**Background**

We are a start-up working with limb-fitting clinics. Children of about four who were born without a left hand and lower forearm mostly get passive arms, because powered ones are heavy, hard and dear. They outgrow any arm quickly. We want a below-elbow powered prosthetic arm, worked by a muscle sensor, in the first families' hands this year. We need about 20 a year. It must be cheap for its kind.

**Goals**

- Grasp toys, cups and handles: take objects up to 50 mm across, and pinch small ones.
- Lift and hold 0.4 kg at the fingertips. Holding must not drain the battery.
- Close in 1.5 s or less.
- Work from one muscle of the upper arm.
- Last an 8-hour day with 500 grips, and charge overnight.
- Be harmless to faces and playmates, and take knocks to the fingers.

**Constraints**

- The limb ends 75 mm below the elbow's axis. It is oval, 42 x 44 mm at its end and 53 x 49 mm near the elbow. The upper arm is 55 mm thick.
- The elbow must bend freely to 90 degrees. The arm must stay on, loaded and hanging, without turning on the limb.
- Mass: at most 500 g.
- Length from the socket's highest edge to the open fingertips: at most 390 mm.
- Forearm below the socket: at most 60 mm thick, for a coat sleeve.
- The hand must take 100 N from the palm's side, the back or the front, as when the child leans on it.
- It is worn against skin, in sweat, indoors and out. It is taken off for washing.
- The child must be safe from the mains at all times; IEC 60601-1 applies to the charging supply.
- A clinic must be able to refit the arm to a grown limb, and renew worn parts of the hand, with hand tools.

**Design reasoning**

**What the brief asks of the structure**

Two load cases settle most of the arm. The first is 0.4 kg on the fingertips, or 3.9 N. The second is 100 N sideways on the hand, which I place 55 mm below the wrist. That gives 5.5 N m at the wrist. At the socket joint, 197 mm from the load, it gives 19.7 N m. The sideways load sizes the forearm, and the fingertip load sizes the drive.

**Soft digits instead of hinged ones**

Rigid fingers with pins would need six joints in three digits, each with a return spring, and would meet a playmate's face hard. I use two fingers and an opposed thumb, each with a stiff silicone back that is hinge, bearing and return spring in one. The back is moulded onto soft gripping pads. V-notches between the pads, and between thumb and hand, shut as a tendon pulls, and their faces are the closing stops.

The flexures are 3 mm thick at the first notch and 4 mm at the second. They take about 21 and 50 N mm a radian. The finger's tendon passes 7.5 and 5 mm from them, so the first notch leads and the tip lies flat on what it meets.

The digits are arcs of 66 mm radius. Open, the tip pads of finger and thumb stand about 60 mm apart. The fingers are 13 mm wide with 2 mm between them, so the thumb's tip meets both.

**Two motors, and where they go**

Half closed, the payload asks most of the finger rod: (3.92 N x 32 mm + 22 N mm of flexure) / 8.4 mm = 18 N to hold, and about 24 N to lift through the guides. I choose small screw actuators with 20 mm stroke, rated here at 30 N and limited by current to 40 N. The screw holds about 25 N unpowered, so the motor is cut once the grip is made.

One actuator for all three digits would have 6 N left for the thumb while lifting. The thumb's second flexure alone takes 50 x 0.61 / 5 = 6.1 N to shut. So the thumb has its own actuator.

An extended actuator and its yoke measure 62 + 18.5 mm, and the hand is 66 mm long, so the drives go in the forearm. Placed one behind the other they would add at least 42 mm to an arm of 351 mm, which passes the limit of 390. Stacked back to back they take 30 x 21.5 mm, and a fuller part of the forearm's cover makes room for them.

**From rod to fingertip**

The finger rod pulls a balance bar, which swings 25 degrees each way. One finger can so pull 15 x sin 25° = 6 mm further than the other and settle on an uneven object. The tendons are 0.5 mm braided polyethylene of 400 N strength, in PTFE guides.

Each pad has a sintered nylon core, because a thin line would cut silicone. The cores' mouths flare at 3 mm radius, where the thumb's 30 N gives 30 / (3 x 0.5) = 20 MPa. Flanged keels hold the cores in the stiff back.

Shutting a finger's notches takes about 14 mm of tendon and a full grip 1.5 mm more, of 20 mm. Each tendon ends under a pinch screw. With the rods out, these screws stand in the opening under the hand's back cover, where a tendon is set or renewed.

**A forearm that is half shell, half cover**

The shell carries socket, hand, drives, battery and main board, and the cover opens it from the wrist to the bulkhead for service. An open half-shell is weak in bending, so its edges run on inside the cover as rails and deepen to cheeks under a 10 mm bulkhead. Cover screws through the rails would notch them, to an estimated 28 to 33 MPa under the sideways 100 N, against about 35 for the print. So the cover's upper end has a tongue, which one M3 screw holds in a rebate of the bulkhead, and the rails stay whole. Just below the cheeks they then see 17,000 N mm / 1,470 mm³ = 12 MPa. The corners there are rounded to 4 mm and raise this by about a third, to 15 MPa. A thrust plate takes the tendons' pull from the actuator cases, and so spares their rear pin.

At the wrist the yokes need the middle, so two tenons at the sides enter a mortise in the hand. Two M3 screws draw them against its wall. Bending toward palm or back gives 5,500 N mm / 800 mm³ = 6.9 MPa in the tenons.

Six M4 screws on a 33 mm circle hold the socket. The most loaded pulls 19,700 / (3 x 16.5) = 400 N, or about 3 MPa of shear round its 8 mm insert.

**Staying on the limb**

A separate socket lets the clinic refit only that piece and its liner. It is oval, so that it resists turning. A 1.5 mm silicone liner is rolled onto the limb, and its bead snaps into a groove in the socket. The rim's low front lies 28 mm below the elbow's axis; the upper arm's radius is 27.5 mm, so the elbow just clears it at 90 degrees.

**Sensor, supply and the mains**

A bought dry-electrode kit sits on an elastic band round the upper arm. A plug-in cable leads to its second board, in a pod on the cover. Tensing opens the hand and relaxing closes it, so a grip costs the child no effort.

Electronics and sensor draw about 50 mA, or 400 mAh in 8 hours. Five hundred grips, with both motors at 0.4 A for 2 s each time, add 220 mAh. A 7.4 V, 900 mAh pack covers that, and at 250 mA it charges in four to five hours.

The charge port lies in the socket's floor, under the limb, so the arm can't be charged while it is worn. The adapter is a medical one. A sunken slide switch cuts everything.

**Processes for twenty arms**

Moulding tools for the shells would never pay at this volume.

- Shells, socket and hand are printed in ABS. The forearm shell is solid and lies on its side, so that its layers run along the arm and bending doesn't peel them.
- Small parts with curved bores or fine forks are sintered in PA12, which needs no supports.
- Digits and liner are silicone from simple moulds. Pads are cast round their cores, then backs onto the pads.
- The actuators' spacer is turned; webbing and foam are cut flat. The main board is etched and soldered. As water can follow the tendons in, it is varnished with its controller, and so is the sensor's second board, all with their contacts masked.
- Actuators, battery, controller module, sensor kit, connectors and fasteners are bought.

**Wiring, assembly and service**

Actuators and battery go into the shell from the open side, then the main board on its tray. The actuators' flex tails plug straight into the board. The cover's wires have slack loops, so it can lie beside the arm while they are plugged in.

The hand is strung on the bench, pushed onto the tenons and screwed fast before the battery goes in. The tendons are then pinched just taut, the thumb's first, with the finger rod run in from a bench supply to clear its screw. After battery and board comes the cover. The gap round its tongue's end is filled with neutral-cure silicone and wiped flush, as the socket will hide it and water could pass there from the socket's joint. Then come the socket and the liner. Last, a bead of the same silicone shuts the seams of both covers and of the wrist, and their screw holes. It is cut for service and laid anew.

**Check against the brief**

- Objects of 50 mm, and pinching: met; about 60 mm between the tips, and all three tips meet.
- 0.4 kg: met by reckoning, with the load on both fingers; 24 N of 30 N to lift, 18 N of 25 N to hold unpowered. The guides' friction is to be tested.
- Closing in 1.5 s: about 1 s at 15 mm/s; to be tested under load.
- One muscle: provided for; thresholds to be tested on each child.
- 8 hours and 500 grips: about 620 of 900 mAh; to be tested. Overnight charging: met, in four to five hours.
- Harmless to faces, and knocks: the digits yield; to be tested. The hand behind them is hard ABS, its side edges rounded to only 1 mm; if it hurts, it needs a soft cover.
- Mass: met, about 0.4 of 0.5 kg.
- Length: met, 351 of 390 mm. Forearm: met, 54 of 60 mm thick.
- Elbow to 90 degrees: to be tested on the child; by the sizes it clears the rim with under 1 mm to spare. If it touches, the rim's front must be lowered.
- Staying on: the liner's hold, against pull and turning, is to be tested.
- 100 N on the hand: to be tested. The tenons and socket joint are lightly stressed. The rails' corners at the cheeks are the weak spot, at an estimated 15 MPa, under half of the print's 35 or so. From the front the load also twists the open half-shell; that stress, and the cover's share of it, must still be worked out. A child's whole weight would bring the rails' corners to about 30 MPa, near their limit. Before any child wears the arm, a load test must show that rails and bulkhead hold.
- Mains safety: arranged for; to be tested to the standard.
- Refit: met; six screws inside the socket free it. Repair: hand tools reach the fingers' tendons, but the thumb's only once a supply has run the finger rod in; the controller needs a service mode for that. Drawing out a barbed digit is to be tried.
- Skin: liner, the socket's rim, band and steel contacts touch it; their materials must be proved to ISO 10993. Sweat: to be tested. Outdoor use: missed in rain, which still gets in at the switch and jacks and along the tendons. Before any child wears the arm, its switch, jacks, electrode board and pack must be sealed. How to seal a sliding knob and a plug that is often drawn, and the pack without shutting its cells' vents, has to be worked out. A spray test must show that pack, boards and actuators take no harm.
- Cost: not costed; parts and working hours must be priced before release.
- Twenty a year, the first this year: no hard tools are needed, but time for making and for the open tests has yet to be planned.

The model lacks the seals still called for above: switch and jacks are open, the pack is a plain one and the electrode's board lies bare. Varnish and sealing silicone aren't drawn either. The arm has to come off for washing.

design.py (build123d, millimetres) builds the pieces and their assembly, and ends with product, the parts list, where each made piece names the folder of its shop programs. Its other words: bodies: what moves as one, the first standing still; joins: how the copies of a body hold; joints: a tree, each at 0 in the pose drawn; after: joints that move first; holds_by: the pair that keeps a setting, or hand, or load; stops: copies that meet at the end of a range; couples: gears, screws, belts and cables; cables: drawn only; order: each copy with the way it comes from, and how far; show: about six seconds of the product at work; stands: false if it is held, hung or bolted down; mounted: what a wall, door or bench holds; flexes: a piece that bends as the hinge; in_place: wound, tied or threaded where it sits; limbs: a latch, tab or flap that bends as part of its piece; yearly: how many are made in a year; spec: the ratings, loads, sizes and flows of such a product; drives: what moves each axis; tools: tool points with their payload. Part 1 of 3:

FILE: design.py
"""Below-elbow myoelectric arm for a child, with two soft fingers and an opposed thumb.

The arm's own frame has its origin in the middle of the wrist: z runs up the forearm,
the back of the hand looks toward +x, cover and palm toward -x.
"""

from collections import namedtuple
from functools import cache
from math import acos, atan2, cos, degrees, hypot, radians, sin, sqrt, tan

from build123d import *


WRIST_HEIGHT = 114.6  # above the open fingertips
PLAY = 0.2  # between printed pieces
SEAM = 0.3  # round the covers
LEAD_IN, TURNED_EDGE = 0.5, 0.3
FAR = 60  # a cut that runs right through

# Forearm. Socket, forearm and hand are three prints, as together they are taller than the printer
WRIST_R, NECK_R = 21.5, 24
FOREARM_L, COVER_L = 142, 132
WALL = 2.2
SWELL_FROM, SWELL_TO = 17, 117  # the fuller part of the cover
SWELL_DEPTHS = (25.7, 24.4)
SWELL_R = 17.5
POD_W, POD_R, POD_WALL = 28, 9, 1.6
POD_ROWS = ((25, 24.5), (46, 31.4), (113, 30.6), (SWELL_TO, 29.8))  # height, depth
RAIL_X, RAIL_Y = -5, 17.3  # the shell's edges reach on inside the cover: they bear its bending, and lap the seams
STRINGER_Y, STRINGER_X = 15.2, (2, 6)
COVE_R, COVE_H, CHEEK_L, CHEEK_FROM = 18.5, 9, 14, 116  # they lead the shell's bending into the bulkhead
CHEEK_R = 4  # rounds the corners where the rails deepen, as sharp ones would raise the stress there
TONGUE_X, TONGUE_W, TONGUE_FROM = -19.5, 12, 122  # the cover's tongue lies in a rebate of the bulkhead, so that no screw notches the rails
UPPER_SCREW, UPPER_SEAT = (0, 137), -21.8  # y, z; x
LOWER_SCREWS = [(side * 17, 10) for side in (-1, 1)]
LOWER_RECESS_D, LOWER_SEAT, NUT_SEAT = 5.6, 5.5, 6
SCREW_BOSS_D, LOWER_BOSS_X = 8, -2.5
RECESS_LIP = 7.5  # beyond it a recess runs out sideways, and leaves no feather edge

# Wrist: two tenons of the shell stand in a mortise of the hand, and two screws from the palm draw them against its wall
TENON_R, TENON_L, TENON_X = WRIST_R - WALL - PLAY, 19.5, (-10, 9)
TENON_STEP, TENON_Y = -1.5, (8.3, 11.8)  # their inner faces: beside the thumb's yoke, and beside the fingers'
WRIST_SCREWS, WRIST_SEAT = [(side * 12.3, -13) for side in (-1, 1)], -16  # y, z; x
PILOT_H, PILOT_W, WRIST_LAND = 3, 28, 1

# Socket; rows: height, x0, x1, y0, y1, tilt of the section toward the front. Its back (y1) follows the ulna
SOCKET_WALL, SOCKET_FLOOR = 2.5, 6
SOCKET_ROWS = (
    (FOREARM_L, -NECK_R, NECK_R, -NECK_R, NECK_R, 0),
    (146, -25.3, 24.1, -28.3, 24.4, 0),
    (151, -27, 24.5, -31, 24.9, 0),
    (157, -29.3, 26.5, -32.3, 25.4, 0),
    (164, -32, 28.7, -34.3, 25.8, 0),
    (171, -33, 29.8, -34, 26, 0),
    (178, -33.6, 29.7, -32.6, 26, 2),
    (186, -34, 28.2, -31.2, 26, 7),
    (194, -34.2, 26.8, -30.2, 26.6, 13),
    (201, -34.4, 26.3, -29.8, 28.6, 20),
    (208, -35, 26.3, -30, 31.4, 27),
    (215, -35.8, 26.6, -31, 30.8, 33),
)
RIM_D = 4
LIMB_X = -3.6  # the axis of the wearer's arm
# The limb is seated with the elbow's axis 28 above the rim's low front: the elbow bends freely to 90 degrees, and to 100 as the flesh gives.
# Its knuckles stand above the rim's sides, and its point lies in a hollow of the high back
ELBOW_Z = 226
BOWL_ROWS = (  # oval, so that the socket can't turn on the limb
    (FOREARM_L + SOCKET_FLOOR, -22.5, 21.5, -24, 21.8, 0),
    (157, -25.5, 22.4, -26, 22, 0),
    (168, -28.3, 23.2, -26.8, 22.1, 0),
    (180, -30.2, 23.6, -27, 22.3, 5),
    (191, -31, 23.7, -27, 22.8, 12),
    (201, -31.4, 23.7, -27, 24, 18),
)
ELBOW_ROW = (208, -32.4, 23.7, -27.3, 28.8, 27)
LINER_T, LINER_END, LINER_SQUEEZE = 1.5, 2.5, 0.4
BEAD_ROW, BEAD_STEPS = (172, -29, 23.4, -26.9, 22.2, 0), ((-9, 2), (-1, -1.2), (1, -1.2), (3, 1))  # the liner's catch; steps: height, inset
SOCKET_PCD, SOCKET_SCREWS, SOCKET_DOWELS = 33, range(30, 360, 60), (0, 120)
SOCKET_INSERT_L, DOWEL_SUNK = 8, 3.5

# Hand, in its own frame: a toward the back, b up toward the wrist
HAND_LEAN, HAND_W, HAND_EDGE, HAND_CORNER = 10, 48, 1, 1.5
HAND_BACK, THUMB_FACE, FINGER_FACE = 17, -24, -66
BOSS_TOP, BOSS_BOTTOM, BACK_TOP = -25, -47.5, -10
PALM_MIDDLE, PALM_END, KNUCKLE_R = (-12, -53.5), -3, 10
SADDLE_A, SADDLE_TOP, SADDLE_BOTTOM, SADDLE_T = -2.7, -18.7, -46, 2.4
WINDOW_W, WINDOW_L, WINDOW_B = 34, 12, -36.5
SADDLE_SCREWS = [(side * 17, -24) for side in (-1, 1)]  # y, b
WAY_W, THUMB_WAY_W, WAY_PALM, WAY_BACK = 23.2, 12, -17, 14  # the yokes' way through the wrist
CHAMBER_TOP = -23  # on the palm's side, under the mortise
PALM_POCKET, KNUCKLE_POCKET = ((8.6, 21.6), (-44, -28)), ((-1, 12), (16, 21.6), -60)  # they lighten the hand: y, b; a, y, lower end
HAND = Rot(0, HAND_LEAN, 0)

# Digits: arcs of one radius; angles run from the root's face, depths from the back
# bends and tendons: what each notch shuts by, and how deep the tendon crosses it
Digit = namedtuple("Digit", "thick notches bends end tip_r pad_tip_r root_l root_deep root_tendon tendons")
FINGER = Digit(12, (16, 35), (55, 55), 56.5, 2.6, 5.5, 20, 9.4, 6.9, (9, 7))
THUMB = Digit(13, (3, 23), (45, 35), 42, 4.5, 4.5, 10, 12, 9.5, (9.5, 7))
DIGIT_R, DIGIT_W, BACK_T = 66, 13, 5
BACK_EDGE, PAD_EDGE, PAD_CORNER = 2.5, 1.8, 2.2
# The flexures take 21 and 50 N mm a radian, and the tendon's arms are 7.5 and 5 mm: the first notch leads, and the tip lies flat on what it meets.
HINGES, THUMB_RELIEF = (3, 4), 32
FINGER_A, THUMB_B = 8, -33.5
FINGER_Y = 7.5  # the fingers stand 2 apart, so that the thumb meets both
ROOT_W, ROOT_SHOULDER, BARB, BARB_L = 10.4, 1, 0.8, 5
ROOT_SQUEEZE = 0.3  # a side, in its pocket
FINGER_ROOTS = [HAND * Pos(FINGER_A, side * FINGER_Y, FINGER_FACE) for side in (-1, 1)]
THUMB_ROOT = HAND * Pos(THUMB_FACE, 0, THUMB_B) * Rot(0, -90, 0) * Rot(180, 0, 0)

# Each pad is cast round a nylon core, whose keel lies in the stiff back and takes the tendon's load there
CORE_W, CORE_WALL, CORE_BORE, TIP_CORE_L = 5, 2, 1.2, 12
KEEL_W, KEEL_DEPTHS, KEEL_INSET = 9, (1.8, 3.2), 2.5  # the inset in degrees from the pad's ends
KEEL_RIB, KEEL_RIB_DEEP = 1.6, 8
MOUTH_R, MOUTH_ARC = 3, 40  # the tendon bends over this radius at a notch: 20 MPa on the nylon at the thumb's 30 N
MOUTH_D = CORE_BORE + 2 * MOUTH_R * (1 - cos(radians(MOUTH_ARC)))

# Tendons: braided polyethylene, which stretches 0.3 mm at a full grip
TENDON_D, KNOT_D, TUBE_D, TUBE_BORE = 0.5, 2.2, 2, 1
SQUEEZE, TIP_BORE_DEEP = 0.4, 7.5
BLOCK_TOP, BLOCK_W, NOSE_TOP, NOSE_W = -28.5, 22, -30.5, 12
BLOCK_FLANGE, TRACK_T, TRACK_LEDGE = (38, 1.6), 2.4, 1.4
GUIDE_STOP, STOP_BORE = 1, 1.5  # a shoulder at each guide's upper end
CAVITY_FLOOR = THUMB_FACE + THUMB.root_l
THUMB_GUIDE_R = 9

# Actuators (PQ12 size); the case's own origin is where the rod leaves it
CASE_T, CASE_W, CASE_L, CASE_R = 15, 21.5, 36.5, 3
CASE_SIDE, CASE_STEP = 7.5, 33.5
ROD_D, ROD_FLAT, EYE_D, EYE_R, LUG_T = 6, 3, 3, 3.5, 5
STROKE, EYE_OUT, EYE_PITCH = 20, 5, 42
CASE_Z, FINGER_ROD_X = 20, 4.5
THUMB_ROD_X = FINGER_ROD_X - CASE_T
EYE_Z = CASE_Z - EYE_OUT - STROKE
PIN_Z = CASE_Z - EYE_OUT + EYE_PITCH
SPACER_D, SPACER_BORE, SPACER_L = 6, 3.2, CASE_T - LUG_T
CRADLE_RIBS, RIB_T = (25, 44), 3
CLAMP_T, CLAMP_W, CLAMP_FOOT, CLAMP_SCREW = 1.8, 12, 3, (-13.5, 36)
TAIL_W, TAIL_END = 10, 4.5
YOKE_T, YOKE_W, YOKE_DROP = 7.4, 8, 18.5  # from the rod's eye to the pinch screws, which stand in the hand cover's opening when the rods are out
PINCH_D, PINCH_X, WASHER_T = 7, (-5.3, -0.3), 0.5  # a pinch screw's boss, from the tendon's line
FAIRLEAD_W, FAIRLEAD_Z = 4, (-4.8, -3.2)
LINK_W, BAR_H, BAR_SWING, PIVOT_D, PIVOT_L = 5.5, 6, 25, 2, 8  # the balance bar lets one finger pull 6 mm further than the other
FORK_T, FORK_END, FORK_SLOT, FORK_GAP = 4, -15, 10, 0.1  # the cases' thrust plate
FLEX_T, FLEX_Y = 0.3, 9.6  # the flex tail leaves the case's rear end

# Battery, tray and main board
CELL_D, CELL_PITCH, PACK_L, PACK_Z = 15, 14.5, 53, 96
TRAY_T, TRAY_STANDOFF, POST_D = 1.6, 3, 6.5
PACK_X = TRAY_T + CELL_D / 2
PACK_BED, PACK_RIBS = 18, (80, 108)
PACK_PAD, PACK_PAD_R = (50, 16, 2), 2
BOARD_W, BOARD_L, BOARD_T = 34, 68, 1.6
BOARD_NECK_W, BOARD_NECK = 29, 18.5
BOARD_NOTCH = (4, 6, 6)  # for the battery's wires: middle, width, depth
BOARD_HOLE_D, BOARD_HOLES = 2.2, [(0, -30.5), (-11, 30.5), (11, 30.5)]
BOARD = Plane((-TRAY_STANDOFF, 0, PACK_Z), x_dir=(0, -1, 0), z_dir=(-1, 0, 0)).location
POSTS = [(-x, PACK_Z + y) for x, y in BOARD_HOLES]
NANO_AT, NANO_W, NANO_L, NANO_ROWS, NANO_PITCH = (-7.5, -5.3), 17.8, 43.2, 15.24, 2.54
Header = namedtuple("Header", "pins pitch length width height offset at")  # JST PH; Molex PicoBlade for sensor and charge port, 200528 for the flex tails
BATTERY_HEADER = Header(3, 2, 7.9, 4.5, 6, -0.55, (3.8, 23))
SENSOR_HEADER = Header(3, 1.25, 5.5, 3.2, 4.2, 0.45, (7.3, 8.5))
KIT_HEADER = BATTERY_HEADER._replace(at=(0, 0))
PANEL_HEADER = Header(4, 2, 9.9, 4.5, 6, -0.55, (8.3, 15))
PORT_HEADER = SENSOR_HEADER._replace(pins=2, length=4.25, at=(-2.3, 30))
FINGER_HEADER = Header(5, 1, 10.3, 5.3, 1.9, -1.55, (FLEX_Y, -29.3))
THUMB_HEADER = FINGER_HEADER._replace(at=(-FLEX_Y, -29.3))
HEADER_WALL, HEADER_FLOOR, PLUG_PROUD = 0.5, 1.5, 2

# Muscle sensor kit; both boards have their jack on +z, looking toward +y
KIT_W, KIT_L, KIT_R = 22, 35, 3
KIT_HOLES = [(side * 7, 12) for side in (-1, 1)]
JACK_W, JACK_H, JACK_L = 6, 5, 16
PLUG_PIN_D, PLUG_PIN_L = 3.5, 14  # 3.5 mm three-pole phone plug
PLUG_D, PLUG_L, COLLAR_L, SLEEVE_L, CORD_D = 5, 14, 2, 5.5, 2.8
CONTACT = (11, 5, 1)
CONTACT_PITCH, NOSE_L = 10, 3.5
BAND_SLOT_X, BAND_SLOT = 7.9, (3.8, 18)  # the band is threaded through the electrode's board
JACK_X, JACK_Z, JACK_LEAN = -26.4, 114.5, 4  # the plug leans out, and is drawn past the socket's flare
POD_JACK = Pos(JACK_X, 0, JACK_Z) * Rot(0, -JACK_LEAN, 0)
CONDITIONER = POD_JACK * Plane((JACK_H / 2 + BOARD_T, 0, -KIT_L / 2), x_dir=(0, -1, 0), z_dir=(-1, 0, 0)).location
ARM_R, BAND_Z, BAND_W, BAND_T = 27.5, 244, 15, 1
BAND_GAP, TAB_ARC, TAB_FROM = 28, 140, 30  # the band is cut 28 short, and drawn shut by its hook tab: 17% of stretch
BAND, ELECTRODE_LEAN = Pos(LIMB_X, 0, BAND_Z) * Rot(0, 0, -2), 5  # set by hand, along the muscle
ELECTRODE = BAND * Rot(0, ELECTRODE_LEAN, 0) * Plane((0, -ARM_R - CONTACT[2], 0), x_dir=(-1, 0, 0), z_dir=(0, -1, 0)).location

# Switch and lamp, in the face of the pod
SWITCH_X, SWITCH_Z, SWITCH_THROW, SWITCH_PITCH, KNOB, KNOB_H = -24.8, 67, 3, 15, 3, 6
SWITCH_BODY = (10.6, 5.7, 5)
WELL_FLOOR, WELL_W, WELL_L = -29, 10, 7  # the knob ends 0.3 under the pod's face
LAMP_X, LAMP_Z = -28, 58.5
TIE = Pos(-15.4, -12.8, 77) * Rot(0, 0, 221)  # where the cover's wires are tied down; x looks at the wall
TIE_W, TIE_T, BUNDLE_D, LUG_L, LUG_BAR = 2.5, 0.9, 3, 8, 1.8

# The charge port lies in the socket's floor, where the limb covers it: the arm can't be charged while it is worn
PORT_X, PORT_D, PORT_L, PORT_FLANGE, PORT_FUNNEL = -5, 8, 3, (10, 1), 13
PORT_WAY, PORT_ROOM = 7, (24, 20, 6)  # for its plug and leads: a hole, and a pocket under the bulkhead

# Display arm; rows: height, x of the centre, radius
SHOULDER_Z, SHOULDER_D, SHOULDER_X, SHOULDER_SEAM, SHOULDER_EDGE = 348, (78, 73), (-46, 20.5), 4, 4
DISPLAY_ROWS = ((BAND_Z + 12.8, LIMB_X, ARM_R), (268, -4.2, 28.7), (290, -5.3, 29.7), (318, -7, 30), (SHOULDER_Z, -10.5, 29.5))

UP = (Align.CENTER, Align.CENTER, Align.MIN)
DOWN = (Align.CENTER, Align.CENTER, Align.MAX)
HAND_SIDE = Plane(HAND * Plane.XZ.location)  # sketches in a, b


def forearm_r(z):
    return WRIST_R + (NECK_R - WRIST_R) * z / FOREARM_L


def polar(r, angle):
    return r * cos(radians(angle)), r * sin(radians(angle))


def spot(place, *point):
    return (place * Pos(*point)).position


def way(place, *direction):
    return spot(place, *direction) - place.position


def block(xs, ys, zs, mode=Mode.ADD, frame=Location()):
    """A box between two values on each axis."""
    with Locations(frame * Pos(min(xs), min(ys), min(zs))):
        Box(*(abs(b - a) for a, b in (xs, ys, zs)), align=Align.MIN, mode=mode)


def rounds(d, xs, places, mode=Mode.ADD, frame=Location()):
    """Bosses or holes along x, at each y, z."""
    with Locations(*[frame * Pos(min(xs), y, z) * Rot(0, 90, 0) for y, z in places]):
        Cylinder(d / 2, abs(xs[1] - xs[0]), align=UP, mode=mode)


def webs(d, xs, places):
    """From each boss out to the forearm's wall."""
    for y, z in places:
        block(xs, (y, 3 * y), (z - d / 2, z + d / 2))


def taper(inset, z0, z1):
    """The forearm's cone, or a smaller one inside it."""
    return Solid.make_cone(forearm_r(z0) - inset, forearm_r(z1) - inset, z1 - z0, Plane.XY.offset(z0))


def both(size):
    return -size / 2, size / 2


# ---------------------------------------------------------------- socket

def section_place(row):
    z, x0, x1, y0, y1, tilt = row
    return Pos((x0 + x1) / 2, (y0 + y1) / 2, z) * Rot(tilt, 0, 0)


def socket_section(row, inset=0):
    z, x0, x1, y0, y1, tilt = row
    with BuildSketch(Plane(section_place(row))) as section:
        Ellipse((x1 - x0) / 2 - inset, (y1 - y0) / 2 / cos(radians(tilt)) - inset)
    return section.sketch.face()


def circle_at(x, z, r):
    return Face(Wire.make_circle(r, Plane((x, 0, z))))


def bowl(inset=0, floor=0):
    """The room for the lined limb, or a smaller one inside it."""
    (z, *end), *rows = BOWL_ROWS
    with BuildPart(mode=Mode.PRIVATE) as room:
        loft([socket_section(row, inset) for row in ((z + floor, *end), *rows)])
    return room.part


def beaded_bowl():
    """With the liner's bead: a long ramp going in, and a shoulder that holds."""
    z, *size = BEAD_ROW
    plain = bowl()
    with BuildPart(mode=Mode.PRIVATE) as room:
        add(plain)
        loft([socket_section((z + rise, *size), inset) for rise, inset in BEAD_STEPS], ruled=True)
    return room.part


def make_socket():
    bottom = FOREARM_L + SOCKET_FLOOR
    top = SOCKET_ROWS[-1]
    rim = socket_section(top, RIM_D / 2 - 0.8).outer_wire()
    room = beaded_bowl()
    with BuildPart() as socket:
        loft([socket_section(row) for row in SOCKET_ROWS])
        add(room, mode=Mode.SUBTRACT)
        loft([socket_section(BOWL_ROWS[-1]), socket_section(ELBOW_ROW), socket_section((top[0] + 0.5, *top[1:]), SOCKET_WALL)], ruled=True, mode=Mode.SUBTRACT)
        with BuildSketch(Plane(rim @ 0, z_dir=rim % 0)):  # the rolled rim
            Circle(RIM_D / 2)
        sweep(path=rim)
        with Locations(*[(*polar(SOCKET_PCD / 2, angle), bottom) for angle in SOCKET_SCREWS]):
            CounterSinkHole(2.25, 4.48, SOCKET_FLOOR + 1, 90)
        with Locations((PORT_X, 0, bottom)):  # it leads the charging lead's plug onto the port
            CounterSinkHole(PORT_D / 2 + PLAY, PORT_FUNNEL / 2, SOCKET_FLOOR + 1, 90)
        with Locations(*[(*polar(SOCKET_PCD / 2, angle), FOREARM_L) for angle in SOCKET_DOWELS]):
            Cylinder(1.6, 6 - DOWEL_SUNK + SEAM, align=UP, mode=Mode.SUBTRACT)
    return socket.part


def make_socket_liner():
    """A silicone cup that is rolled onto the limb and clings to it; its bead snaps into the socket's groove, and the arm hangs on it"""
    outside, inside = beaded_bowl(), bowl(LINER_T, LINER_END)
    with BuildPart() as liner:
        add(outside)
        add(inside, mode=Mode.SUBTRACT)
    return liner.part


# ---------------------------------------------------------------- forearm

def run_outs(screws, d, x):
    """The cover screws' recesses, from x outward."""
    with BuildSketch(Plane.YZ.offset(x)) as slots:
        for y, z in screws:
            SlotCenterPoint((1.04 * y, z), (y, z), d)
    extrude(slots.sketch, FAR, dir=(x, 0, 0), mode=Mode.SUBTRACT)


def make_forearm_shell():
    inner = NECK_R
    lug_face = FINGER_ROD_X + LUG_T / 2
    fork_top = CASE_Z - FORK_GAP
    with BuildPart() as prongs:  # the thrust plate reaches into the cover, and takes the tendons' pull off the rear pin
        add(taper(WALL + PLAY, fork_top - FORK_T, fork_top))
        block((FORK_END, 0), both(FAR), (0, CASE_Z), Mode.INTERSECT)
    with BuildPart() as rails:  # from the thrust plate to the bulkhead, under whose overhang they deepen to cheeks
        with BuildSketch(Plane.XZ) as outline:
            Polygon((0, fork_top), (0, COVER_L), (-CHEEK_L, COVER_L), (RAIL_X, COVER_L - COVE_H), (RAIL_X, fork_top), align=None)
            fillet(outline.vertices().sort_by_distance((RAIL_X, COVER_L - COVE_H, 0))[0], CHEEK_R)
        extrude(amount=FAR, both=True)
        block(both(FAR), both(2 * STRINGER_Y), (0, COVER_L), Mode.SUBTRACT)
        with BuildSketch(Plane.YZ):
            with Locations((0, CHEEK_FROM)):
                RectangleRounded(2 * RAIL_Y, 2 * CHEEK_FROM, CHEEK_R, align=(Align.CENTER, Align.MAX))
        extrude(amount=FAR, both=True, mode=Mode.SUBTRACT)
        add(taper(WALL + PLAY, 0, COVER_L), mode=Mode.INTERSECT)
    with BuildPart() as tenons:  # they run on up to the thrust plate, past the cover's bosses
        with BuildSketch(Plane.XY.offset(-TENON_L)):
            Circle(TENON_R)
            with Locations((sum(TENON_X) / 2, 0)):
                Rectangle(TENON_X[1] - TENON_X[0], FAR, mode=Mode.INTERSECT)
            Rectangle(FAR, 2 * TENON_Y[0], mode=Mode.SUBTRACT)
            with Locations((TENON_STEP, 0)):
                Rectangle(FAR, 2 * TENON_Y[1], align=(Align.MIN, Align.CENTER), mode=Mode.SUBTRACT)
        extrude(amount=TENON_L + fork_top - FORK_T)
        chamfer(tenons.edges().group_by(Axis.Z)[0], LEAD_IN)
        with BuildSketch(Plane.YZ.offset(LOWER_BOSS_X)):
            for y, z in LOWER_SCREWS:
                SlotCenterPoint((1.2 * y, z), (y, z), SCREW_BOSS_D + 2 * PLAY)
        extrude(amount=-FAR, mode=Mode.SUBTRACT)
    with BuildPart() as fittings:
        block((0, inner), both(FAR), (COVER_L - COVE_H, COVER_L))
        with Locations((0, 0, COVER_L)):
            Cone(forearm_r(COVER_L) - WALL, COVE_R, COVE_H, align=DOWN, mode=Mode.SUBTRACT)
        for z in CRADLE_RIBS:
            block((STRINGER_X[0], inner), both(FAR), (z - RIB_T / 2, z + RIB_T / 2))
        block((0, FINGER_ROD_X + CASE_T / 2), (-CASE_SIDE - PLAY, CASE_W - CASE_SIDE + PLAY), (CASE_Z, CASE_Z + CASE_L), Mode.SUBTRACT)
        rounds(POST_D, (lug_face, inner), [(0, PIN_Z)])
        rounds(SCREW_BOSS_D, (0, inner), [CLAMP_SCREW])
        for z in PACK_RIBS:
            block((STRINGER_X[0], inner), both(FAR), (z - RIB_T / 2, z + RIB_T / 2))
        pack_ends = (PACK_Z - PACK_L / 2, PACK_Z + PACK_L / 2)
        block((0, PACK_BED), both(CELL_PITCH + CELL_D + 2 * PLAY), pack_ends, Mode.SUBTRACT)
        block((PACK_BED, inner), both(FAR), pack_ends)
        rounds(POST_D, (TRAY_T, inner), POSTS)
        webs(POST_D, (STRINGER_X[0], inner), POSTS[1:])
        webs(SCREW_BOSS_D, (0, inner), [CLAMP_SCREW])
        for side in (-1, 1):
            block((0, STRINGER_X[0]), (side * RAIL_Y, side * FAR), (fork_top, COVER_L))
            block(STRINGER_X, (side * STRINGER_Y, side * FAR), (fork_top, COVER_L))
            block((0, inner), (side * STRINGER_Y, side * FAR), (CHEEK_FROM, COVER_L))
            block((0, inner), (side * TENON_Y[1], side * FAR), (0, fork_top))
        block((0, inner), both(FAR), (fork_top - FORK_T, fork_top))
        add(taper(WALL / 2, 0, COVER_L), mode=Mode.INTERSECT)
        add(prongs.part)
        block((-FAR, FINGER_ROD_X + FORK_SLOT), both(YOKE_W + 2 * LEAD_IN), (fork_top - FORK_T, fork_top), Mode.SUBTRACT)
    with BuildPart() as shell:
        add(taper(0, 0, FOREARM_L))
        add(taper(WALL, 0, COVER_L), mode=Mode.SUBTRACT)
        block((-FAR, 0), both(FAR), (0, COVER_L), Mode.SUBTRACT)
        add([fittings.part, rails.part, tenons.part])
        rounds(2.9, (RAIL_X, LOWER_SEAT), LOWER_SCREWS, Mode.SUBTRACT)
        rounds(LOWER_RECESS_D, (LOWER_SEAT, FAR), LOWER_SCREWS, Mode.SUBTRACT)
        run_outs(LOWER_SCREWS, LOWER_RECESS_D, RECESS_LIP)
        block((-FAR, TONGUE_X), both(TONGUE_W + 2 * PLAY), (0, FOREARM_L + 1), Mode.SUBTRACT)  # the bulkhead's rebate for the cover's tongue
        # holes for heat-set inserts
        rounds(4, (TONGUE_X, TONGUE_X + 5), [UPPER_SCREW], Mode.SUBTRACT)
        rounds(4, (lug_face, lug_face + 10), [(0, PIN_Z)], Mode.SUBTRACT)
        rounds(4, (0, 6), [CLAMP_SCREW], Mode.SUBTRACT)
        rounds(3, (TRAY_T, TRAY_T + 5), POSTS, Mode.SUBTRACT)
        rounds(4, (TENON_X[0], TENON_X[0] + 7), WRIST_SCREWS, Mode.SUBTRACT)
        # the bulkhead takes the socket and the charge port
        with Locations(*[(*polar(SOCKET_PCD / 2, angle), FOREARM_L) for angle in SOCKET_SCREWS]):
            Cylinder(2.5, SOCKET_INSERT_L + 1, align=DOWN, mode=Mode.SUBTRACT)
        with Locations(*[(*polar(SOCKET_PCD / 2, angle), FOREARM_L) for angle in SOCKET_DOWELS]):
            Cylinder(1.55, DOWEL_SUNK, align=DOWN, mode=Mode.SUBTRACT)
        with Locations((PORT_X, 0, FOREARM_L)):
            CounterBoreHole(PORT_WAY / 2, PORT_FLANGE[0] / 2 + PLAY, PORT_FLANGE[1], FOREARM_L - COVER_L)
        with BuildSketch(Plane.XY.offset(COVER_L)):
            Ellipse(PORT_ROOM[0] / 2, PORT_ROOM[1] / 2)
        extrude(amount=PORT_ROOM[2], mode=Mode.SUBTRACT)
    return shell.part


def slab(z, depth, width, r):
    """A section of the cover's fuller part or of its pod."""
    with BuildSketch(Plane.XY.offset(z)) as section:
        RectangleRounded(2 * depth, width, r)
    return section.sketch.face()


def swell(inset):
    def buried(z):
        r = forearm_r(z) - inset - 0.4
        return slab(z, r, 2 * r, r - 0.4)

    full = [slab(z, depth - inset, 2 * (forearm_r(z) + SEAM - inset), SWELL_R - inset) for z, depth in zip((SWELL_FROM + inset, SWELL_TO - inset), SWELL_DEPTHS)]
    return [buried(SWELL_FROM + inset - 5), *full, buried(SWELL_TO - inset + 2)]


def make_forearm_cover():
    ends = (PLAY, COVER_L - PLAY)
    pod_inside = (*POD_ROWS[:-1], (SWELL_TO - COLLAR_L, POD_ROWS[-2][1]))
    kit_posts = [(x, y - KIT_L / 2) for x, y in KIT_HOLES]
    switch_posts = [(y, SWITCH_Z) for y in both(SWITCH_PITCH)]
    pod_wall = -POD_ROWS[-2][1] + POD_WALL - 0.3
    with BuildPart() as fittings:
        rounds(SCREW_BOSS_D, (-NECK_R, LOWER_BOSS_X), LOWER_SCREWS)
        add(taper(WALL / 2, *ends), mode=Mode.INTERSECT)
    with BuildPart() as tongue:  # it is screwed to the bulkhead
        add(taper(SEAM, TONGUE_FROM, FOREARM_L - SEAM))
        block((-FAR, TONGUE_X), both(TONGUE_W), (0, FOREARM_L), Mode.INTERSECT)
    with BuildPart() as posts:  # for the conditioning board and the switch; their whole foot stands in the pod's wall
        rounds(5.6, (-FAR, JACK_H / 2), kit_posts, frame=POD_JACK)
        rounds(5.6, (-FAR, SWITCH_X), switch_posts)
        loft([slab(z, depth - POD_WALL / 2, POD_W - POD_WALL, POD_R - POD_WALL / 2) for z, depth in POD_ROWS], ruled=True, mode=Mode.INTERSECT)
    with BuildPart() as cover:
        add(taper(0, *ends))
        loft(swell(0), ruled=True)
        loft([slab(z, depth, POD_W, POD_R) for z, depth in POD_ROWS], ruled=True)
        add(taper(WALL, *ends), mode=Mode.SUBTRACT)
        loft(swell(WALL), ruled=True, mode=Mode.SUBTRACT)
        loft([slab(z, depth - POD_WALL, POD_W - 2 * POD_WALL, POD_R - POD_WALL) for z, depth in pod_inside], ruled=True, mode=Mode.SUBTRACT)
        block((-SEAM, FAR), both(FAR), (0, COVER_L), Mode.SUBTRACT)
        add([fittings.part, posts.part, tongue.part])
        rounds(3.4, (UPPER_SEAT, TONGUE_X), [UPPER_SCREW], Mode.SUBTRACT)
        rounds(6.2, (-FAR, UPPER_SEAT), [UPPER_SCREW], Mode.SUBTRACT)
        rounds(2.9, (-NUT_SEAT, 0), LOWER_SCREWS, Mode.SUBTRACT)
        with BuildSketch(Plane.YZ.offset(-NUT_SEAT)):
            with Locations(*LOWER_SCREWS):
                RegularPolygon(2.5 + PLAY / 2, 6, major_radius=False, rotation=30)
        extrude(amount=-FAR, mode=Mode.SUBTRACT)
        run_outs(LOWER_SCREWS, LOWER_RECESS_D, -RECESS_LIP)
        with Locations(POD_JACK):  # the electrode cable's plug
            Cylinder(PLUG_D / 2 + PLAY, 3 * COLLAR_L, align=UP, mode=Mode.SUBTRACT)
        # holes and openings for the conditioning board, the switch in its well and the lamp
        rounds(3, (JACK_H / 2 - 4, JACK_H / 2), kit_posts, Mode.SUBTRACT, POD_JACK)
        block((pod_wall - 0.8, SWITCH_X), both(WELL_W + POD_WALL), (SWITCH_Z - WELL_L / 2 - POD_WALL, SWITCH_Z + WELL_L / 2 + POD_WALL))  # the switch's face shuts its slot
        rounds(3, (SWITCH_X - 4, SWITCH_X), switch_posts, Mode.SUBTRACT)
        with BuildSketch(Plane.YZ.offset(WELL_FLOOR)):
            with Locations((0, SWITCH_Z)):
                RectangleRounded(WELL_W, WELL_L, 2)
        extrude(amount=-FAR, mode=Mode.SUBTRACT)
        block((-FAR, SWITCH_X), both(KNOB + SWITCH_THROW + 4 * PLAY), (SWITCH_Z - KNOB / 2 - SEAM, SWITCH_Z + KNOB / 2 + SEAM), Mode.SUBTRACT)
        block((pod_wall - 0.8, LAMP_X), both(6), (LAMP_Z - 3, SWITCH_Z - WELL_L / 2 - POD_WALL / 2))
        rounds(3.1, (-FAR, LAMP_X), [(0, LAMP_Z)], Mode.SUBTRACT)
        # a bridge for the tie that takes the pull off the solder lugs
        bar = BUNDLE_D / 2 + LUG_BAR
        block((BUNDLE_D / 2, bar + WALL), both(BUNDLE_D), both(LUG_L), frame=TIE)
        block((bar, bar + TIE_T + 2 * PLAY), both(2 * BUNDLE_D), both(TIE_W + 2 * SEAM), Mode.SUBTRACT, TIE)
    return cover.part


# ---------------------------------------------------------------- hand

def root_plan(digit, width, tip):
    """A digit's barbed root, seen from its back: y, and the way into the hand."""
    half, neck = width / 2, digit.root_l - BARB_L
    side = [(half, 0), (half, neck), (half + BARB, neck), (half + BARB, neck + 1.5), (half + tip, digit.root_l)]
    return side + [(-y, z) for y, z in reversed(side)]


def root(digit, place, width=ROOT_W, tip=-1, mode=Mode.ADD):
    with BuildSketch(Plane(place * Plane.YZ.offset(-ROOT_SHOULDER).location)) as plan:
        Polygon(*root_plan(digit, width, tip), align=None)
    extrude(plan.sketch, digit.root_deep - ROOT_SHOULDER, dir=way(place, -1, 0, 0), mode=mode)


@cache
def hand_block():
    """The flat-sided part of the hand."""
    with BuildPart() as hand:
        with BuildSketch(HAND_SIDE) as side:
            with BuildLine():
                Polyline((PALM_END, FINGER_FACE), (HAND_BACK, FINGER_FACE), (HAND_BACK, BACK_TOP), (THUMB_FACE, BOSS_TOP), (THUMB_FACE, BOSS_BOTTOM))
                ThreePointArc((THUMB_FACE, BOSS_BOTTOM), PALM_MIDDLE, (PALM_END, FINGER_FACE))
            make_face()
            for corner, r in (((HAND_BACK, FINGER_FACE), KNUCKLE_R), ((THUMB_FACE, BOSS_BOTTOM), HAND_CORNER), ((PALM_END, FINGER_FACE), HAND_CORNER)):
                fillet(side.vertices().sort_by_distance((*corner, 0))[0], r)
        extrude(amount=HAND_W / 2, both=True)
        top = hand.faces().sort_by(Axis.Z)[-1]
        sides = hand.faces().filter_by(Plane.XZ)
        fillet([edge for face in sides for edge in face.edges() if edge not in top.edges()], HAND_EDGE)
    return hand.part


def make_hand_body():
    inside = HAND_BACK - SADDLE_T
    saddle = (SADDLE_BOTTOM, SADDLE_TOP)
    with BuildPart() as pilot:  # it laps the wrist's seam
        Cylinder(TENON_R, PILOT_H, align=UP)
        chamfer(pilot.edges().sort_by(Axis.Z)[-1], LEAD_IN)
        block(both(FAR), both(PILOT_W), (0, PILOT_H), Mode.INTERSECT)
        block((TENON_X[0] - LEAD_IN, WAY_BACK), both(FAR), (0, PILOT_H), Mode.SUBTRACT)
        for side in (-1, 1):
            block((0, FAR), (side * WAY_W / 2, side * FAR), (0, PILOT_H), Mode.SUBTRACT)
    with BuildPart() as hand:
        add(hand_block())
        loft([hand.faces().sort_by(Axis.Z)[-1], circle_at(0, -WRIST_LAND, WRIST_R)], ruled=True)
        Cylinder(WRIST_R, WRIST_LAND, align=DOWN)
        add(pilot.part)
        block((SADDLE_A, FAR), both(FAR), saddle, Mode.SUBTRACT, HAND)
        # the tendons' chamber, with a track for the guide block's nose
        block((CAVITY_FLOOR, SADDLE_A), both(HAND_W - 2 * SADDLE_T), (SADDLE_BOTTOM, CHAMBER_TOP), Mode.SUBTRACT, HAND)
        with BuildSketch(Plane(HAND * Plane.YZ.offset(CAVITY_FLOOR).location)):
            with Locations((0, SADDLE_BOTTOM)):
                Rectangle(NOSE_W + 2 * (PLAY + TRACK_T), NOSE_TOP - SADDLE_BOTTOM + PLAY + TRACK_T, align=(Align.CENTER, Align.MIN))
                Rectangle(NOSE_W + 2 * PLAY, NOSE_TOP - SADDLE_BOTTOM + PLAY, align=(Align.CENTER, Align.MIN), mode=Mode.SUBTRACT)
                Rectangle(NOSE_W - 2 * TRACK_LEDGE, FAR, mode=Mode.SUBTRACT)
        extrude(amount=SADDLE_A - CAVITY_FLOOR - PLAY)
        for side in (-1, 1):
            block((THUMB_FACE + SADDLE_T, CAVITY_FLOOR), [side * y for y in PALM_POCKET[0]], PALM_POCKET[1], Mode.SUBTRACT, HAND)
            block(KNUCKLE_POCKET[0], [side * y for y in KNUCKLE_POCKET[1]], (KNUCKLE_POCKET[2], SADDLE_BOTTOM), Mode.SUBTRACT, HAND)
        for y, b in SADDLE_SCREWS:
            rounds(SCREW_BOSS_D, (CAVITY_FLOOR, inside), [(y, b)], frame=HAND)
            block((CAVITY_FLOOR, inside), (y - SCREW_BOSS_D / 2, y + SCREW_BOSS_D / 2), (b, SADDLE_TOP), frame=HAND)
        rounds(4, (inside - 7, inside), SADDLE_SCREWS, Mode.SUBTRACT, HAND)
        # the yokes' way, the wrist's mortise with its screw holes, and the roots' pockets
        mouth = spot(HAND, inside, 0, SADDLE_TOP - 1)
        floor = spot(HAND, CAVITY_FLOOR, 0, CHAMBER_TOP - 1)
        with BuildSketch(Plane.XZ):
            Polygon((TENON_X[0], PILOT_H), (TENON_X[0], CHAMBER_TOP), (mouth.X, mouth.Z), (WAY_BACK, EYE_Z), (WAY_BACK, PILOT_H), align=None)
        extrude(amount=WAY_W / 2, both=True, mode=Mode.SUBTRACT)
        with BuildSketch(Plane.XZ):
            Polygon((WAY_PALM, PILOT_H), (WAY_PALM, EYE_Z), (floor.X, floor.Z), (TENON_X[0], CHAMBER_TOP), (TENON_X[0], PILOT_H), align=None)
        extrude(amount=THUMB_WAY_W / 2, both=True, mode=Mode.SUBTRACT)
        with BuildSketch():
            Circle(TENON_R + PLAY)
            with Locations((TENON_X[0], 0)):
                Rectangle(TENON_X[1] - TENON_X[0] + PLAY, FAR, align=(Align.MIN, Align.CENTER), mode=Mode.INTERSECT)
        extrude(amount=-TENON_L - SEAM, mode=Mode.SUBTRACT)
        block((TENON_X[0], TENON_X[1] + PLAY), both(2 * SADDLE_SCREWS[1][0] - SCREW_BOSS_D), (CHAMBER_TOP - 1, -TENON_L), Mode.SUBTRACT)
        rounds(3.4, (WRIST_SEAT, TENON_X[0]), WRIST_SCREWS, Mode.SUBTRACT)
        rounds(6.2, (-FAR, WRIST_SEAT), WRIST_SCREWS, Mode.SUBTRACT)
        for digit, place in ((FINGER, FINGER_ROOTS[0]), (FINGER, FINGER_ROOTS[1]), (THUMB, THUMB_ROOT)):
            root(digit, place, ROOT_W - 2 * ROOT_SQUEEZE, BARB, Mode.SUBTRACT)
    return hand.part


def make_hand_cover():
    inside = HAND_BACK - SADDLE_T
    with BuildPart() as cover:
        add(hand_block().moved(HAND.inverse()))
        block((SADDLE_A + SEAM, FAR), both(FAR), (SADDLE_BOTTOM + SEAM, SADDLE_TOP - SEAM), Mode.INTERSECT)
        block((SADDLE_A, inside), both(HAND_W - 2 * SADDLE_T), (SADDLE_BOTTOM, SADDLE_TOP), Mode.SUBTRACT)
        with BuildSketch(Plane.YZ.offset(inside)):
            with Locations((0, WINDOW_B)):
                RectangleRounded(WINDOW_W, WINDOW_L, 2)
        extrude(amount=SADDLE_T, mode=Mode.SUBTRACT)
        with Locations(*[Pos(HAND_BACK, y, b) * Rot(0, 90, 0) for y, b in SADDLE_SCREWS]):
            CounterSinkHole(1.7, 3.36, SADDLE_T + 1, 90)
    return cover.part


GUIDE_MOUTH_A = (FINGER_ROD_X - (BLOCK_TOP - GUIDE_STOP) * sin(radians(HAND_LEAN))) / cos(radians(HAND_LEAN))
GUIDE_SHIFT = GUIDE_MOUTH_A - FINGER_A + FINGER.root_tendon
FINGER_GUIDES = [Pos(FINGER_A - FINGER.root_tendon, side * FINGER_Y, SADDLE_BOTTOM) for side in (-1, 1)]
THUMB_GUIDE = Pos(CAVITY_FLOOR, 0, THUMB_B - THUMB.root_tendon)


def finger_guide_path():
    """Two equal arcs, from the finger's root up to its yoke."""
    across, up = GUIDE_SHIFT, BLOCK_TOP - GUIDE_STOP - SADDLE_BOTTOM
    with BuildLine(Plane.XZ, mode=Mode.PRIVATE) as path:
        first = TangentArc((0, 0), (across / 2, up / 2), tangent=(0, 1))
        TangentArc(first @ 1, (across, up), tangent=first % 1)
    return Wire(path.line.edges())


def thumb_guide_path():
    """An arc from the thumb's root, and a straight in line with its rod."""
    with BuildLine(Plane.XZ, mode=Mode.PRIVATE) as path:
        arc = JernArc((0, 0), (1, 0), THUMB_GUIDE_R, 90 + HAND_LEAN)
        PolarLine(arc @ 1, NOSE_TOP - GUIDE_STOP - THUMB_GUIDE.position.Z - (arc @ 1).Z, 90 + HAND_LEAN)
    return Wire(path.line.edges())


def tube(path, d, bore=0):
    with BuildPart(mode=Mode.PRIVATE) as swept:
        with BuildSketch(Plane(path @ 0, z_dir=path % 0)):
            Circle(d / 2)
            if bore:
                Circle(bore / 2, mode=Mode.SUBTRACT)
        sweep(path=path)
    return swept.part


def make_finger_guide():
    return tube(finger_guide_path(), TUBE_D, TUBE_BORE)


def make_thumb_guide():
    return tube(thumb_guide_path(), TUBE_D, TUBE_BORE)


def make_guide_block():
    """Carries the guides and bears on the digits' roots; its nose slides into the hand's track, and its key fills the hand cover's window."""
    inside = HAND_BACK - SADDLE_T
    finger_bore, thumb_bore = tube(finger_guide_path(), TUBE_D + SEAM), tube(thumb_guide_path(), TUBE_D + SEAM)
    mouths = [*((place, finger_guide_path()) for place in FINGER_GUIDES), (THUMB_GUIDE, thumb_guide_path())]
    with BuildPart() as guides:
        block((CAVITY_FLOOR, SADDLE_A), both(NOSE_W), (SADDLE_BOTTOM, NOSE_TOP))
        chamfer(guides.faces().sort_by(Axis.X)[0].edges(), LEAD_IN)
        for width, start in ((BLOCK_W, SADDLE_A), (BLOCK_FLANGE[0], inside - BLOCK_FLANGE[1])):
            with BuildSketch(Plane.YZ.offset(start)):
                with Locations((0, SADDLE_BOTTOM)):
                    RectangleRounded(width, BLOCK_TOP - SADDLE_BOTTOM, 1, align=(Align.CENTER, Align.MIN))
            extrude(amount=inside - start)
        block((SADDLE_A + TRACK_T, inside - BLOCK_FLANGE[1]), both(2 * FINGER_Y - TUBE_D - 2 * BLOCK_FLANGE[1]), (SADDLE_BOTTOM, BLOCK_TOP), Mode.SUBTRACT)
        with BuildSketch(Plane.YZ.offset(inside)):
            with Locations((0, WINDOW_B)):
                RectangleRounded(WINDOW_W - 2 * SEAM, WINDOW_L - 2 * SEAM, 2)
        extrude(amount=SADDLE_T - PLAY)
        chamfer(guides.faces().sort_by(Axis.X)[-1].edges(), LEAD_IN)
        add([finger_bore.moved(place) for place in FINGER_GUIDES], mode=Mode.SUBTRACT)
        add(thumb_bore.moved(THUMB_GUIDE), mode=Mode.SUBTRACT)
        with Locations(*[place * Plane(path @ 1, z_dir=path % 1).location for place, path in mouths]):
            Cylinder(STOP_BORE / 2, 2 * GUIDE_STOP, align=UP, mode=Mode.SUBTRACT)
    return guides.part


# ---------------------------------------------------------------- digits
# A digit's origin is the centre of its arc; its last notch lies on +x, its root toward +z.

def along(digit, angle, depth):
    return polar(DIGIT_R - depth, digit.notches[-1] - angle)


def along3(digit, angle, depth):
    x, z = along(digit, angle, depth)
    return Vector(x, 0, z)


def root_place(digit):
    return Rot(0, -digit.notches[-1], 0) * Pos(DIGIT_R, 0, 0)


def slant(digit, notch):
    """Of a notch's faces, which meet just past the whole bend."""
    return (digit.bends[notch] + 1) / 2


def flank(digit, notch, depth, opening):
    """The angle at which a notch's face reaches this depth; opening is its slant, + toward the tip."""
    lean, r = radians(opening), DIGIT_R - HINGES[notch] / 2
    run = r * cos(lean) - sqrt((DIGIT_R - depth) ** 2 - (r * sin(lean)) ** 2)
    return digit.notches[notch] + degrees(atan2(run * sin(lean), r - run * cos(lean)))


def notch_before(digit, number):
    """A finger's first pad has none, and gives -1."""
    return number - (digit is FINGER)


def pad_ends(digit, number, depth):
    """Where a pad begins and ends at this depth, as angles."""
    notch = notch_before(digit, number)
    against_hand = digit is THUMB and number == 0
    return (0 if notch < 0 else flank(digit, notch, depth, THUMB_RELIEF if against_hand else slant(digit, notch)),
            digit.end if is_tip(digit, number) else flank(digit, notch + 1, depth, -slant(digit, notch + 1)))


def pad_count(digit):
    return len(digit.notches) + (digit is FINGER)


def is_tip(digit, number):
    return number == pad_count(digit) - 1


def pad_bore(digit, number):
    """The tendon's way through a pad: a plane at its entry, looking along it, and its length."""
    depths = (digit.root_tendon, *digit.tendons, TIP_BORE_DEEP)[notch_before(digit, number) + 1:]
    entry, leave = (along3(digit, pad_ends(digit, number, depths[end])[end], depths[end]) for end in (0, 1))
    return Plane(entry, x_dir=(0, 1, 0), z_dir=leave - entry), (leave - entry).length


def core_span(digit, number):
    """Where a core's bore begins and ends on the palm's side, where the tendon bears."""
    bore = pad_bore(digit, number)[0]
    depths = [depth + MOUTH_D / 2 for depth in (digit.root_tendon, *digit.tendons, TIP_BORE_DEEP)[notch_before(digit, number) + 1:]]
    start, stop = (bore.to_local_coords(along3(digit, pad_ends(digit, number, depths[end])[end], depths[end])).Z for end in (0, 1))
    return start, TIP_CORE_L if is_tip(digit, number) else stop


def trumpet(start, stop, mouths):
    """A bore along z, which flares at those of its ends that lie in a notch: mouths, -1 for the start and 1 for the stop."""
    r, flare = CORE_BORE / 2, MOUTH_R * sin(radians(MOUTH_ARC))
    with BuildPart(mode=Mode.PRIVATE) as bore:
        with Locations((0, 0, start - flare)):
            Cylinder(r, stop - start + 2 * flare, align=UP)
        for out in mouths:
            z = start if out < 0 else stop
            with BuildSketch(Plane.XZ):
                with BuildLine():
                    TangentArc((r, z - out * flare), (MOUTH_D / 2, z), tangent=(0, out))
                    Polyline((MOUTH_D / 2, z), (MOUTH_D / 2, z + out * MOUTH_R), (0, z + out * MOUTH_R), (0, z - out * flare), (r, z - out * flare))
                make_face()
            revolve(axis=Axis.Z)
    return bore.part


def sector(digit, outer, outer_ends, inner, inner_ends):
    with BuildSketch(mode=Mode.PRIVATE) as band:
        with BuildLine():
            top = ThreePointArc(*(along(digit, angle, outer) for angle in (outer_ends[0], sum(outer_ends) / 2, outer_ends[1])))
            bottom = ThreePointArc(*(along(digit, angle, inner) for angle in (inner_ends[0], sum(inner_ends) / 2, inner_ends[1])))
            Line(top @ 0, bottom @ 0)
            Line(top @ 1, bottom @ 1)
        make_face()
    return band.sketch


def side_edges(part, digit, at_root):
    """The outline of both flanks, but for where pad meets back and where the digit meets the hand."""
    face = Plane(root_place(digit))
    edges = [edge for side in part.faces().filter_by(Plane.XZ) for edge in side.edges()]
    edges = [edge for edge in edges if abs(hypot((edge @ 0.5).X, (edge @ 0.5).Z) - DIGIT_R + BACK_T) > 0.01]
    return [edge for edge in edges if not at_root or abs(face.to_local_coords(edge @ 0.5).Z) > 0.01]


@cache
def keel(digit, number):
    """A core's hold in the back: a web, a flange on it, and a rib across both."""
    start, stop = pad_ends(digit, number, BACK_T)
    if is_tip(digit, number):
        end = pad_bore(digit, number)[0].offset(TIP_CORE_L).origin
        stop = digit.notches[-1] - degrees(atan2(end.Z, end.X)) + KEEL_INSET / 2
    ends = (start + KEEL_INSET, stop - KEEL_INSET)
    rib = [sum(ends) / 2 + degrees(side / DIGIT_R) for side in both(KEEL_RIB)]
    layers = [(sector(digit, KEEL_DEPTHS[0], span, deep, span), width) for span, deep, width in ((ends, BACK_T + 0.5, CORE_W), (ends, KEEL_DEPTHS[1], KEEL_W), (rib, KEEL_RIB_DEEP, KEEL_W))]
    with BuildPart(mode=Mode.PRIVATE) as part:
        for outline, width in layers:
            with BuildSketch(Plane.XZ):
                add(outline)
            extrude(amount=width / 2, both=True)
    return part.part


def core_room(digit, number, mode):
    """What a core takes of its pad: the middle, from the back to just under the tendon."""
    bore, length = pad_bore(digit, number)
    block(both(CORE_W), (-CORE_WALL, digit.thick), (-CORE_W, TIP_CORE_L if is_tip(digit, number) else length + CORE_W), mode, bore.location)


def eyelet_body(mode, frame=Location()):
    """In the thumb's root, down to the wall of its pocket, with a lug that the silicone holds."""
    block((THUMB.root_tendon - THUMB.root_deep, CORE_WALL), both(CORE_W), (0, THUMB.root_l), mode, frame)
    block((CORE_WALL, 2 * CORE_WALL), both(CORE_W), (THUMB.root_l / 2 - KEEL_RIB, THUMB.root_l / 2 + KEEL_RIB), mode, frame)

@cache
def back_body(digit):
    """A back's outer shape."""
    ends = (0, digit.end)
    outline = sector(digit, 0, ends, BACK_T, ends)
    with BuildPart(mode=Mode.PRIVATE) as back:
        with BuildSketch(Plane.XZ) as side:
            add(outline)
            fillet(side.vertices().sort_by_distance((*along(digit, digit.end, 0), 0))[0], digit.tip_r)
        extrude(amount=DIGIT_W / 2, both=True)
        fillet(side_edges(back, digit, True), BACK_EDGE)
        with BuildSketch(Plane.XZ):
            for notch, hinge in enumerate(HINGES):
                groove_r = round((BACK_T - hinge / 2) * tan(radians(slant(digit, notch))), 1)
                with Locations(along(digit, digit.notches[notch], hinge + groove_r)):
                    Circle(groove_r)
        extrude(amount=DIGIT_W, both=True, mode=Mode.SUBTRACT)
        root(digit, root_place(digit))
    return back.part


@cache
def digit_back(digit):
    """Stiff silicone: the digit's back, its flexures and return spring, and its root."""
    body, keels = back_body(digit), [keel(digit, number) for number in range(pad_count(digit))]
    with BuildPart() as back:
        add(body)
        add(keels, mode=Mode.SUBTRACT)
        if digit is THUMB:
            eyelet_body(Mode.SUBTRACT, in_root(digit, Location()))
        else:
            with Locations(in_root(digit, Location())):
                Cylinder(TUBE_D / 2, digit.root_l, align=UP, mode=Mode.SUBTRACT)
    return back.part


@cache
def pad_body(digit, number):
    """A gripping pad's outer shape."""
    start, stop = pad_ends(digit, number, digit.thick)
    outline = sector(digit, BACK_T, pad_ends(digit, number, BACK_T), digit.thick, (start, stop))
    with BuildPart(mode=Mode.PRIVATE) as pad:
        with BuildSketch(Plane.XZ) as side:
            add(outline)
            for angle in (start, stop):
                if angle:
                    corner = side.vertices().sort_by_distance((*along(digit, angle, digit.thick), 0))[0]
                    fillet(corner, digit.pad_tip_r if angle == digit.end else PAD_CORNER)
        extrude(amount=DIGIT_W / 2, both=True)
        fillet(side_edges(pad, digit, not start), PAD_EDGE)
    return pad.part


@cache
def digit_pad(digit, number):
    """Soft silicone: one gripping pad round its core; a tip has a bore that grips the tendon's knot."""
    body, hold = pad_body(digit, number), keel(digit, number)
    with BuildPart() as pad:
        add(body)
        core_room(digit, number, Mode.SUBTRACT)
        add(hold, mode=Mode.SUBTRACT)
        if is_tip(digit, number):
            with Locations(pad_bore(digit, number)[0]):
                Cylinder((KNOT_D - SQUEEZE) / 2, FAR, align=UP, mode=Mode.SUBTRACT)
    return pad.part


@cache
def digit_core(digit, number):
    """Sintered nylon, primed for the silicone. Its ends lie in the notches' faces, and meet as the notch shuts"""
    body, hold = pad_body(digit, number), keel(digit, number)
    bore = trumpet(*core_span(digit, number), [-1] if is_tip(digit, number) else [1] if notch_before(digit, number) < 0 else [-1, 1])
    with BuildPart() as core:
        add(body)
        core_room(digit, number, Mode.INTERSECT)
        add(hold)
        add(bore.moved(pad_bore(digit, number)[0].location), mode=Mode.SUBTRACT)
    return core.part


def make_finger_back():
    return digit_back(FINGER)


def make_thumb_back():
    return digit_back(THUMB)


def make_finger_root_pad():
    return digit_pad(FINGER, 0)


def make_finger_middle_pad():
    return digit_pad(FINGER, 1)


def make_finger_tip_pad():
    return digit_pad(FINGER, 2)


def make_thumb_root_pad():
    return digit_pad(THUMB, 0)


def make_thumb_tip_pad():
    return digit_pad(THUMB, 1)


def make_finger_root_core():
    return digit_core(FINGER, 0)


def make_finger_middle_core():
    return digit_core(FINGER, 1)


def make_finger_tip_core():
    return digit_core(FINGER, 2)


def make_thumb_root_core():
    return digit_core(THUMB, 0)


def make_thumb_tip_core():
    return digit_core(THUMB, 1)


def make_thumb_eyelet():
    """Leads the tendon out of the thumb's root into its first notch"""
    bore = trumpet(0, THUMB.root_l, [-1])
    with BuildPart() as eyelet:
        eyelet_body(Mode.ADD)
        add(bore, mode=Mode.SUBTRACT)
    return eyelet.part


def sleeve(d, bore, length, edge=0):
    with BuildPart() as part:
        Cylinder(d / 2, length, align=UP)
        if edge:
            chamfer(part.edges().filter_by(GeomType.CIRCLE), edge)
        Cylinder(bore / 2, length, align=UP, mode=Mode.SUBTRACT)
    return part.part


def make_long_liner():
    return sleeve(TUBE_D, TUBE_BORE, FINGER.root_l)  # cast into the finger's root


def make_tendon_knot():
    with BuildPart() as knot:
        Cylinder(KNOT_D / 2, KNOT_D, align=UP)
        fillet(knot.edges().filter_by(GeomType.CIRCLE), 0.4)
        Cylinder(TENDON_D / 2, TIP_CORE_L - MOUTH_R, align=DOWN)
    return knot.part


# ---------------------------------------------------------------- drive

def clevis(width, end):
    """A yoke's fork for the rod's eye, and its stem down to a round end."""
    with BuildPart(mode=Mode.PRIVATE) as part:
        with BuildSketch(Plane.YZ):
            with Locations((0, -YOKE_W / 4)):
                SlotCenterToCenter(YOKE_W / 2, YOKE_W, rotation=90)
            with Locations((0, end / 2)):
                SlotCenterToCenter(-end, width, rotation=90)
            Circle(1.6, mode=Mode.SUBTRACT)
        extrude(amount=YOKE_T / 2, both=True)
        block(both(ROD_FLAT + 2 * PLAY), both(YOKE_W), (-EYE_R - LEAD_IN, YOKE_W), Mode.SUBTRACT)
    return part.part


def pinch_seats(places):
    """A tendon comes up through a closed fairlead, is drawn just taut, wound once round its screw and pinched under the washer: so it is set, and can't come off when slack."""
    rounds(PINCH_D, PINCH_X, places)
    for y, z in places:
        block((-FAIRLEAD_W / 2 - LEAD_IN, FAIRLEAD_W / 2), (y - FAIRLEAD_W / 2, y + FAIRLEAD_W / 2), [z + end for end in FAIRLEAD_Z])
        block((-FAIRLEAD_W / 2 - LEAD_IN, PINCH_X[1]), (y - FAIRLEAD_W / 2, y + FAIRLEAD_W / 2), (z + FAIRLEAD_Z[1], z))
        with Locations((0, y, z + FAIRLEAD_Z[0])):
            Cylinder(CORE_BORE / 2, FAIRLEAD_Z[1] - FAIRLEAD_Z[0], align=UP, mode=Mode.SUBTRACT)
    rounds(3.5, PINCH_X, places, Mode.SUBTRACT)


def make_finger_yoke():
    """A link from the rod to the balance bar; the roof of its lower fork stops the bar's swing."""
    roof = (BAR_H / 2 + LINK_W / 2 * sin(radians(BAR_SWING))) / cos(radians(BAR_SWING))
    blank = clevis(LINK_W, -YOKE_DROP)
    with BuildPart() as link:
        add(blank)
        block(both(ROD_FLAT + 2 * SEAM), both(YOKE_W), (-FAR, roof - YOKE_DROP), Mode.SUBTRACT)
        rounds(PIVOT_D, both(YOKE_T), [(0, -YOKE_DROP)], Mode.SUBTRACT)
    return link.part


def make_balance_bar():
    """Shares the rod's pull evenly between the two fingers."""
    with BuildPart() as bar:
        block(both(ROD_FLAT), both(2 * FINGER_Y - PINCH_D + LEAD_IN), both(BAR_H))
        block((-ROD_FLAT / 2, PINCH_X[1]), both(2 * FINGER_Y), both(BAR_H))
        pinch_seats([(y, 0) for y in both(2 * FINGER_Y)])
        rounds(PIVOT_D + SEAM, both(ROD_FLAT), [(0, 0)], Mode.SUBTRACT)
    return bar.part


def make_thumb_yoke():
    blank = clevis(LINK_W, -YOKE_DROP)
    with BuildPart() as yoke:
        add(blank)
        block((PINCH_X[1], YOKE_T), both(YOKE_W), (-FAR, PINCH_D / 2 + LEAD_IN - YOKE_DROP), Mode.SUBTRACT)
        pinch_seats([(0, -YOKE_DROP)])
    return yoke.part


def make_pin_spacer():
    return sleeve(SPACER_D, SPACER_BORE, SPACER_L, TURNED_EDGE)


def make_actuator_clamp():
    """A strap over both cases, with a foot for its screw and a tail under the rear pin."""
    face = THUMB_ROD_X - CASE_T / 2
    sides = (-CASE_SIDE - PLAY, CASE_W - CASE_SIDE + PLAY)
    y, z = CLAMP_SCREW
    strap = (z - CLAMP_W / 2, z + CLAMP_W / 2)
    lug_face = THUMB_ROD_X - LUG_T / 2
    with BuildPart() as clamp:
        with BuildSketch(Plane.XY.offset(strap[0])):
            with Locations((face - CLAMP_T, sum(sides) / 2)):
                RectangleRounded(FAR, sides[1] - sides[0] + 2 * CLAMP_T, CASE_R + CLAMP_T - 0.5, align=(Align.MIN, Align.CENTER))
            with Locations((face, sum(sides) / 2)):
                RectangleRounded(FAR, sides[1] - sides[0], CASE_R - 0.5, align=(Align.MIN, Align.CENTER), mode=Mode.SUBTRACT)
        extrude(amount=CLAMP_W)
        block((0, 2 * FAR), both(FAR), strap, Mode.SUBTRACT)
        block((THUMB_ROD_X, 0), (0, FAR), strap, Mode.SUBTRACT)
        block((-CLAMP_FOOT, 0), (y - 3.5, sides[0]), strap)
        block((face - CLAMP_T, face), both(TAIL_W), (z, PIN_Z + TAIL_END))
        block((face, lug_face), both(TAIL_W), (CASE_Z + CASE_STEP + PLAY, PIN_Z + TAIL_END))
        rounds(6, (-FAR, face), [(0, PIN_Z)], Mode.SUBTRACT)
        rounds(3.4, (-FAR, 0), [(0, PIN_Z)], Mode.SUBTRACT)
        rounds(3.4, (-CLAMP_FOOT, 0), [CLAMP_SCREW], Mode.SUBTRACT)
    return clamp.part
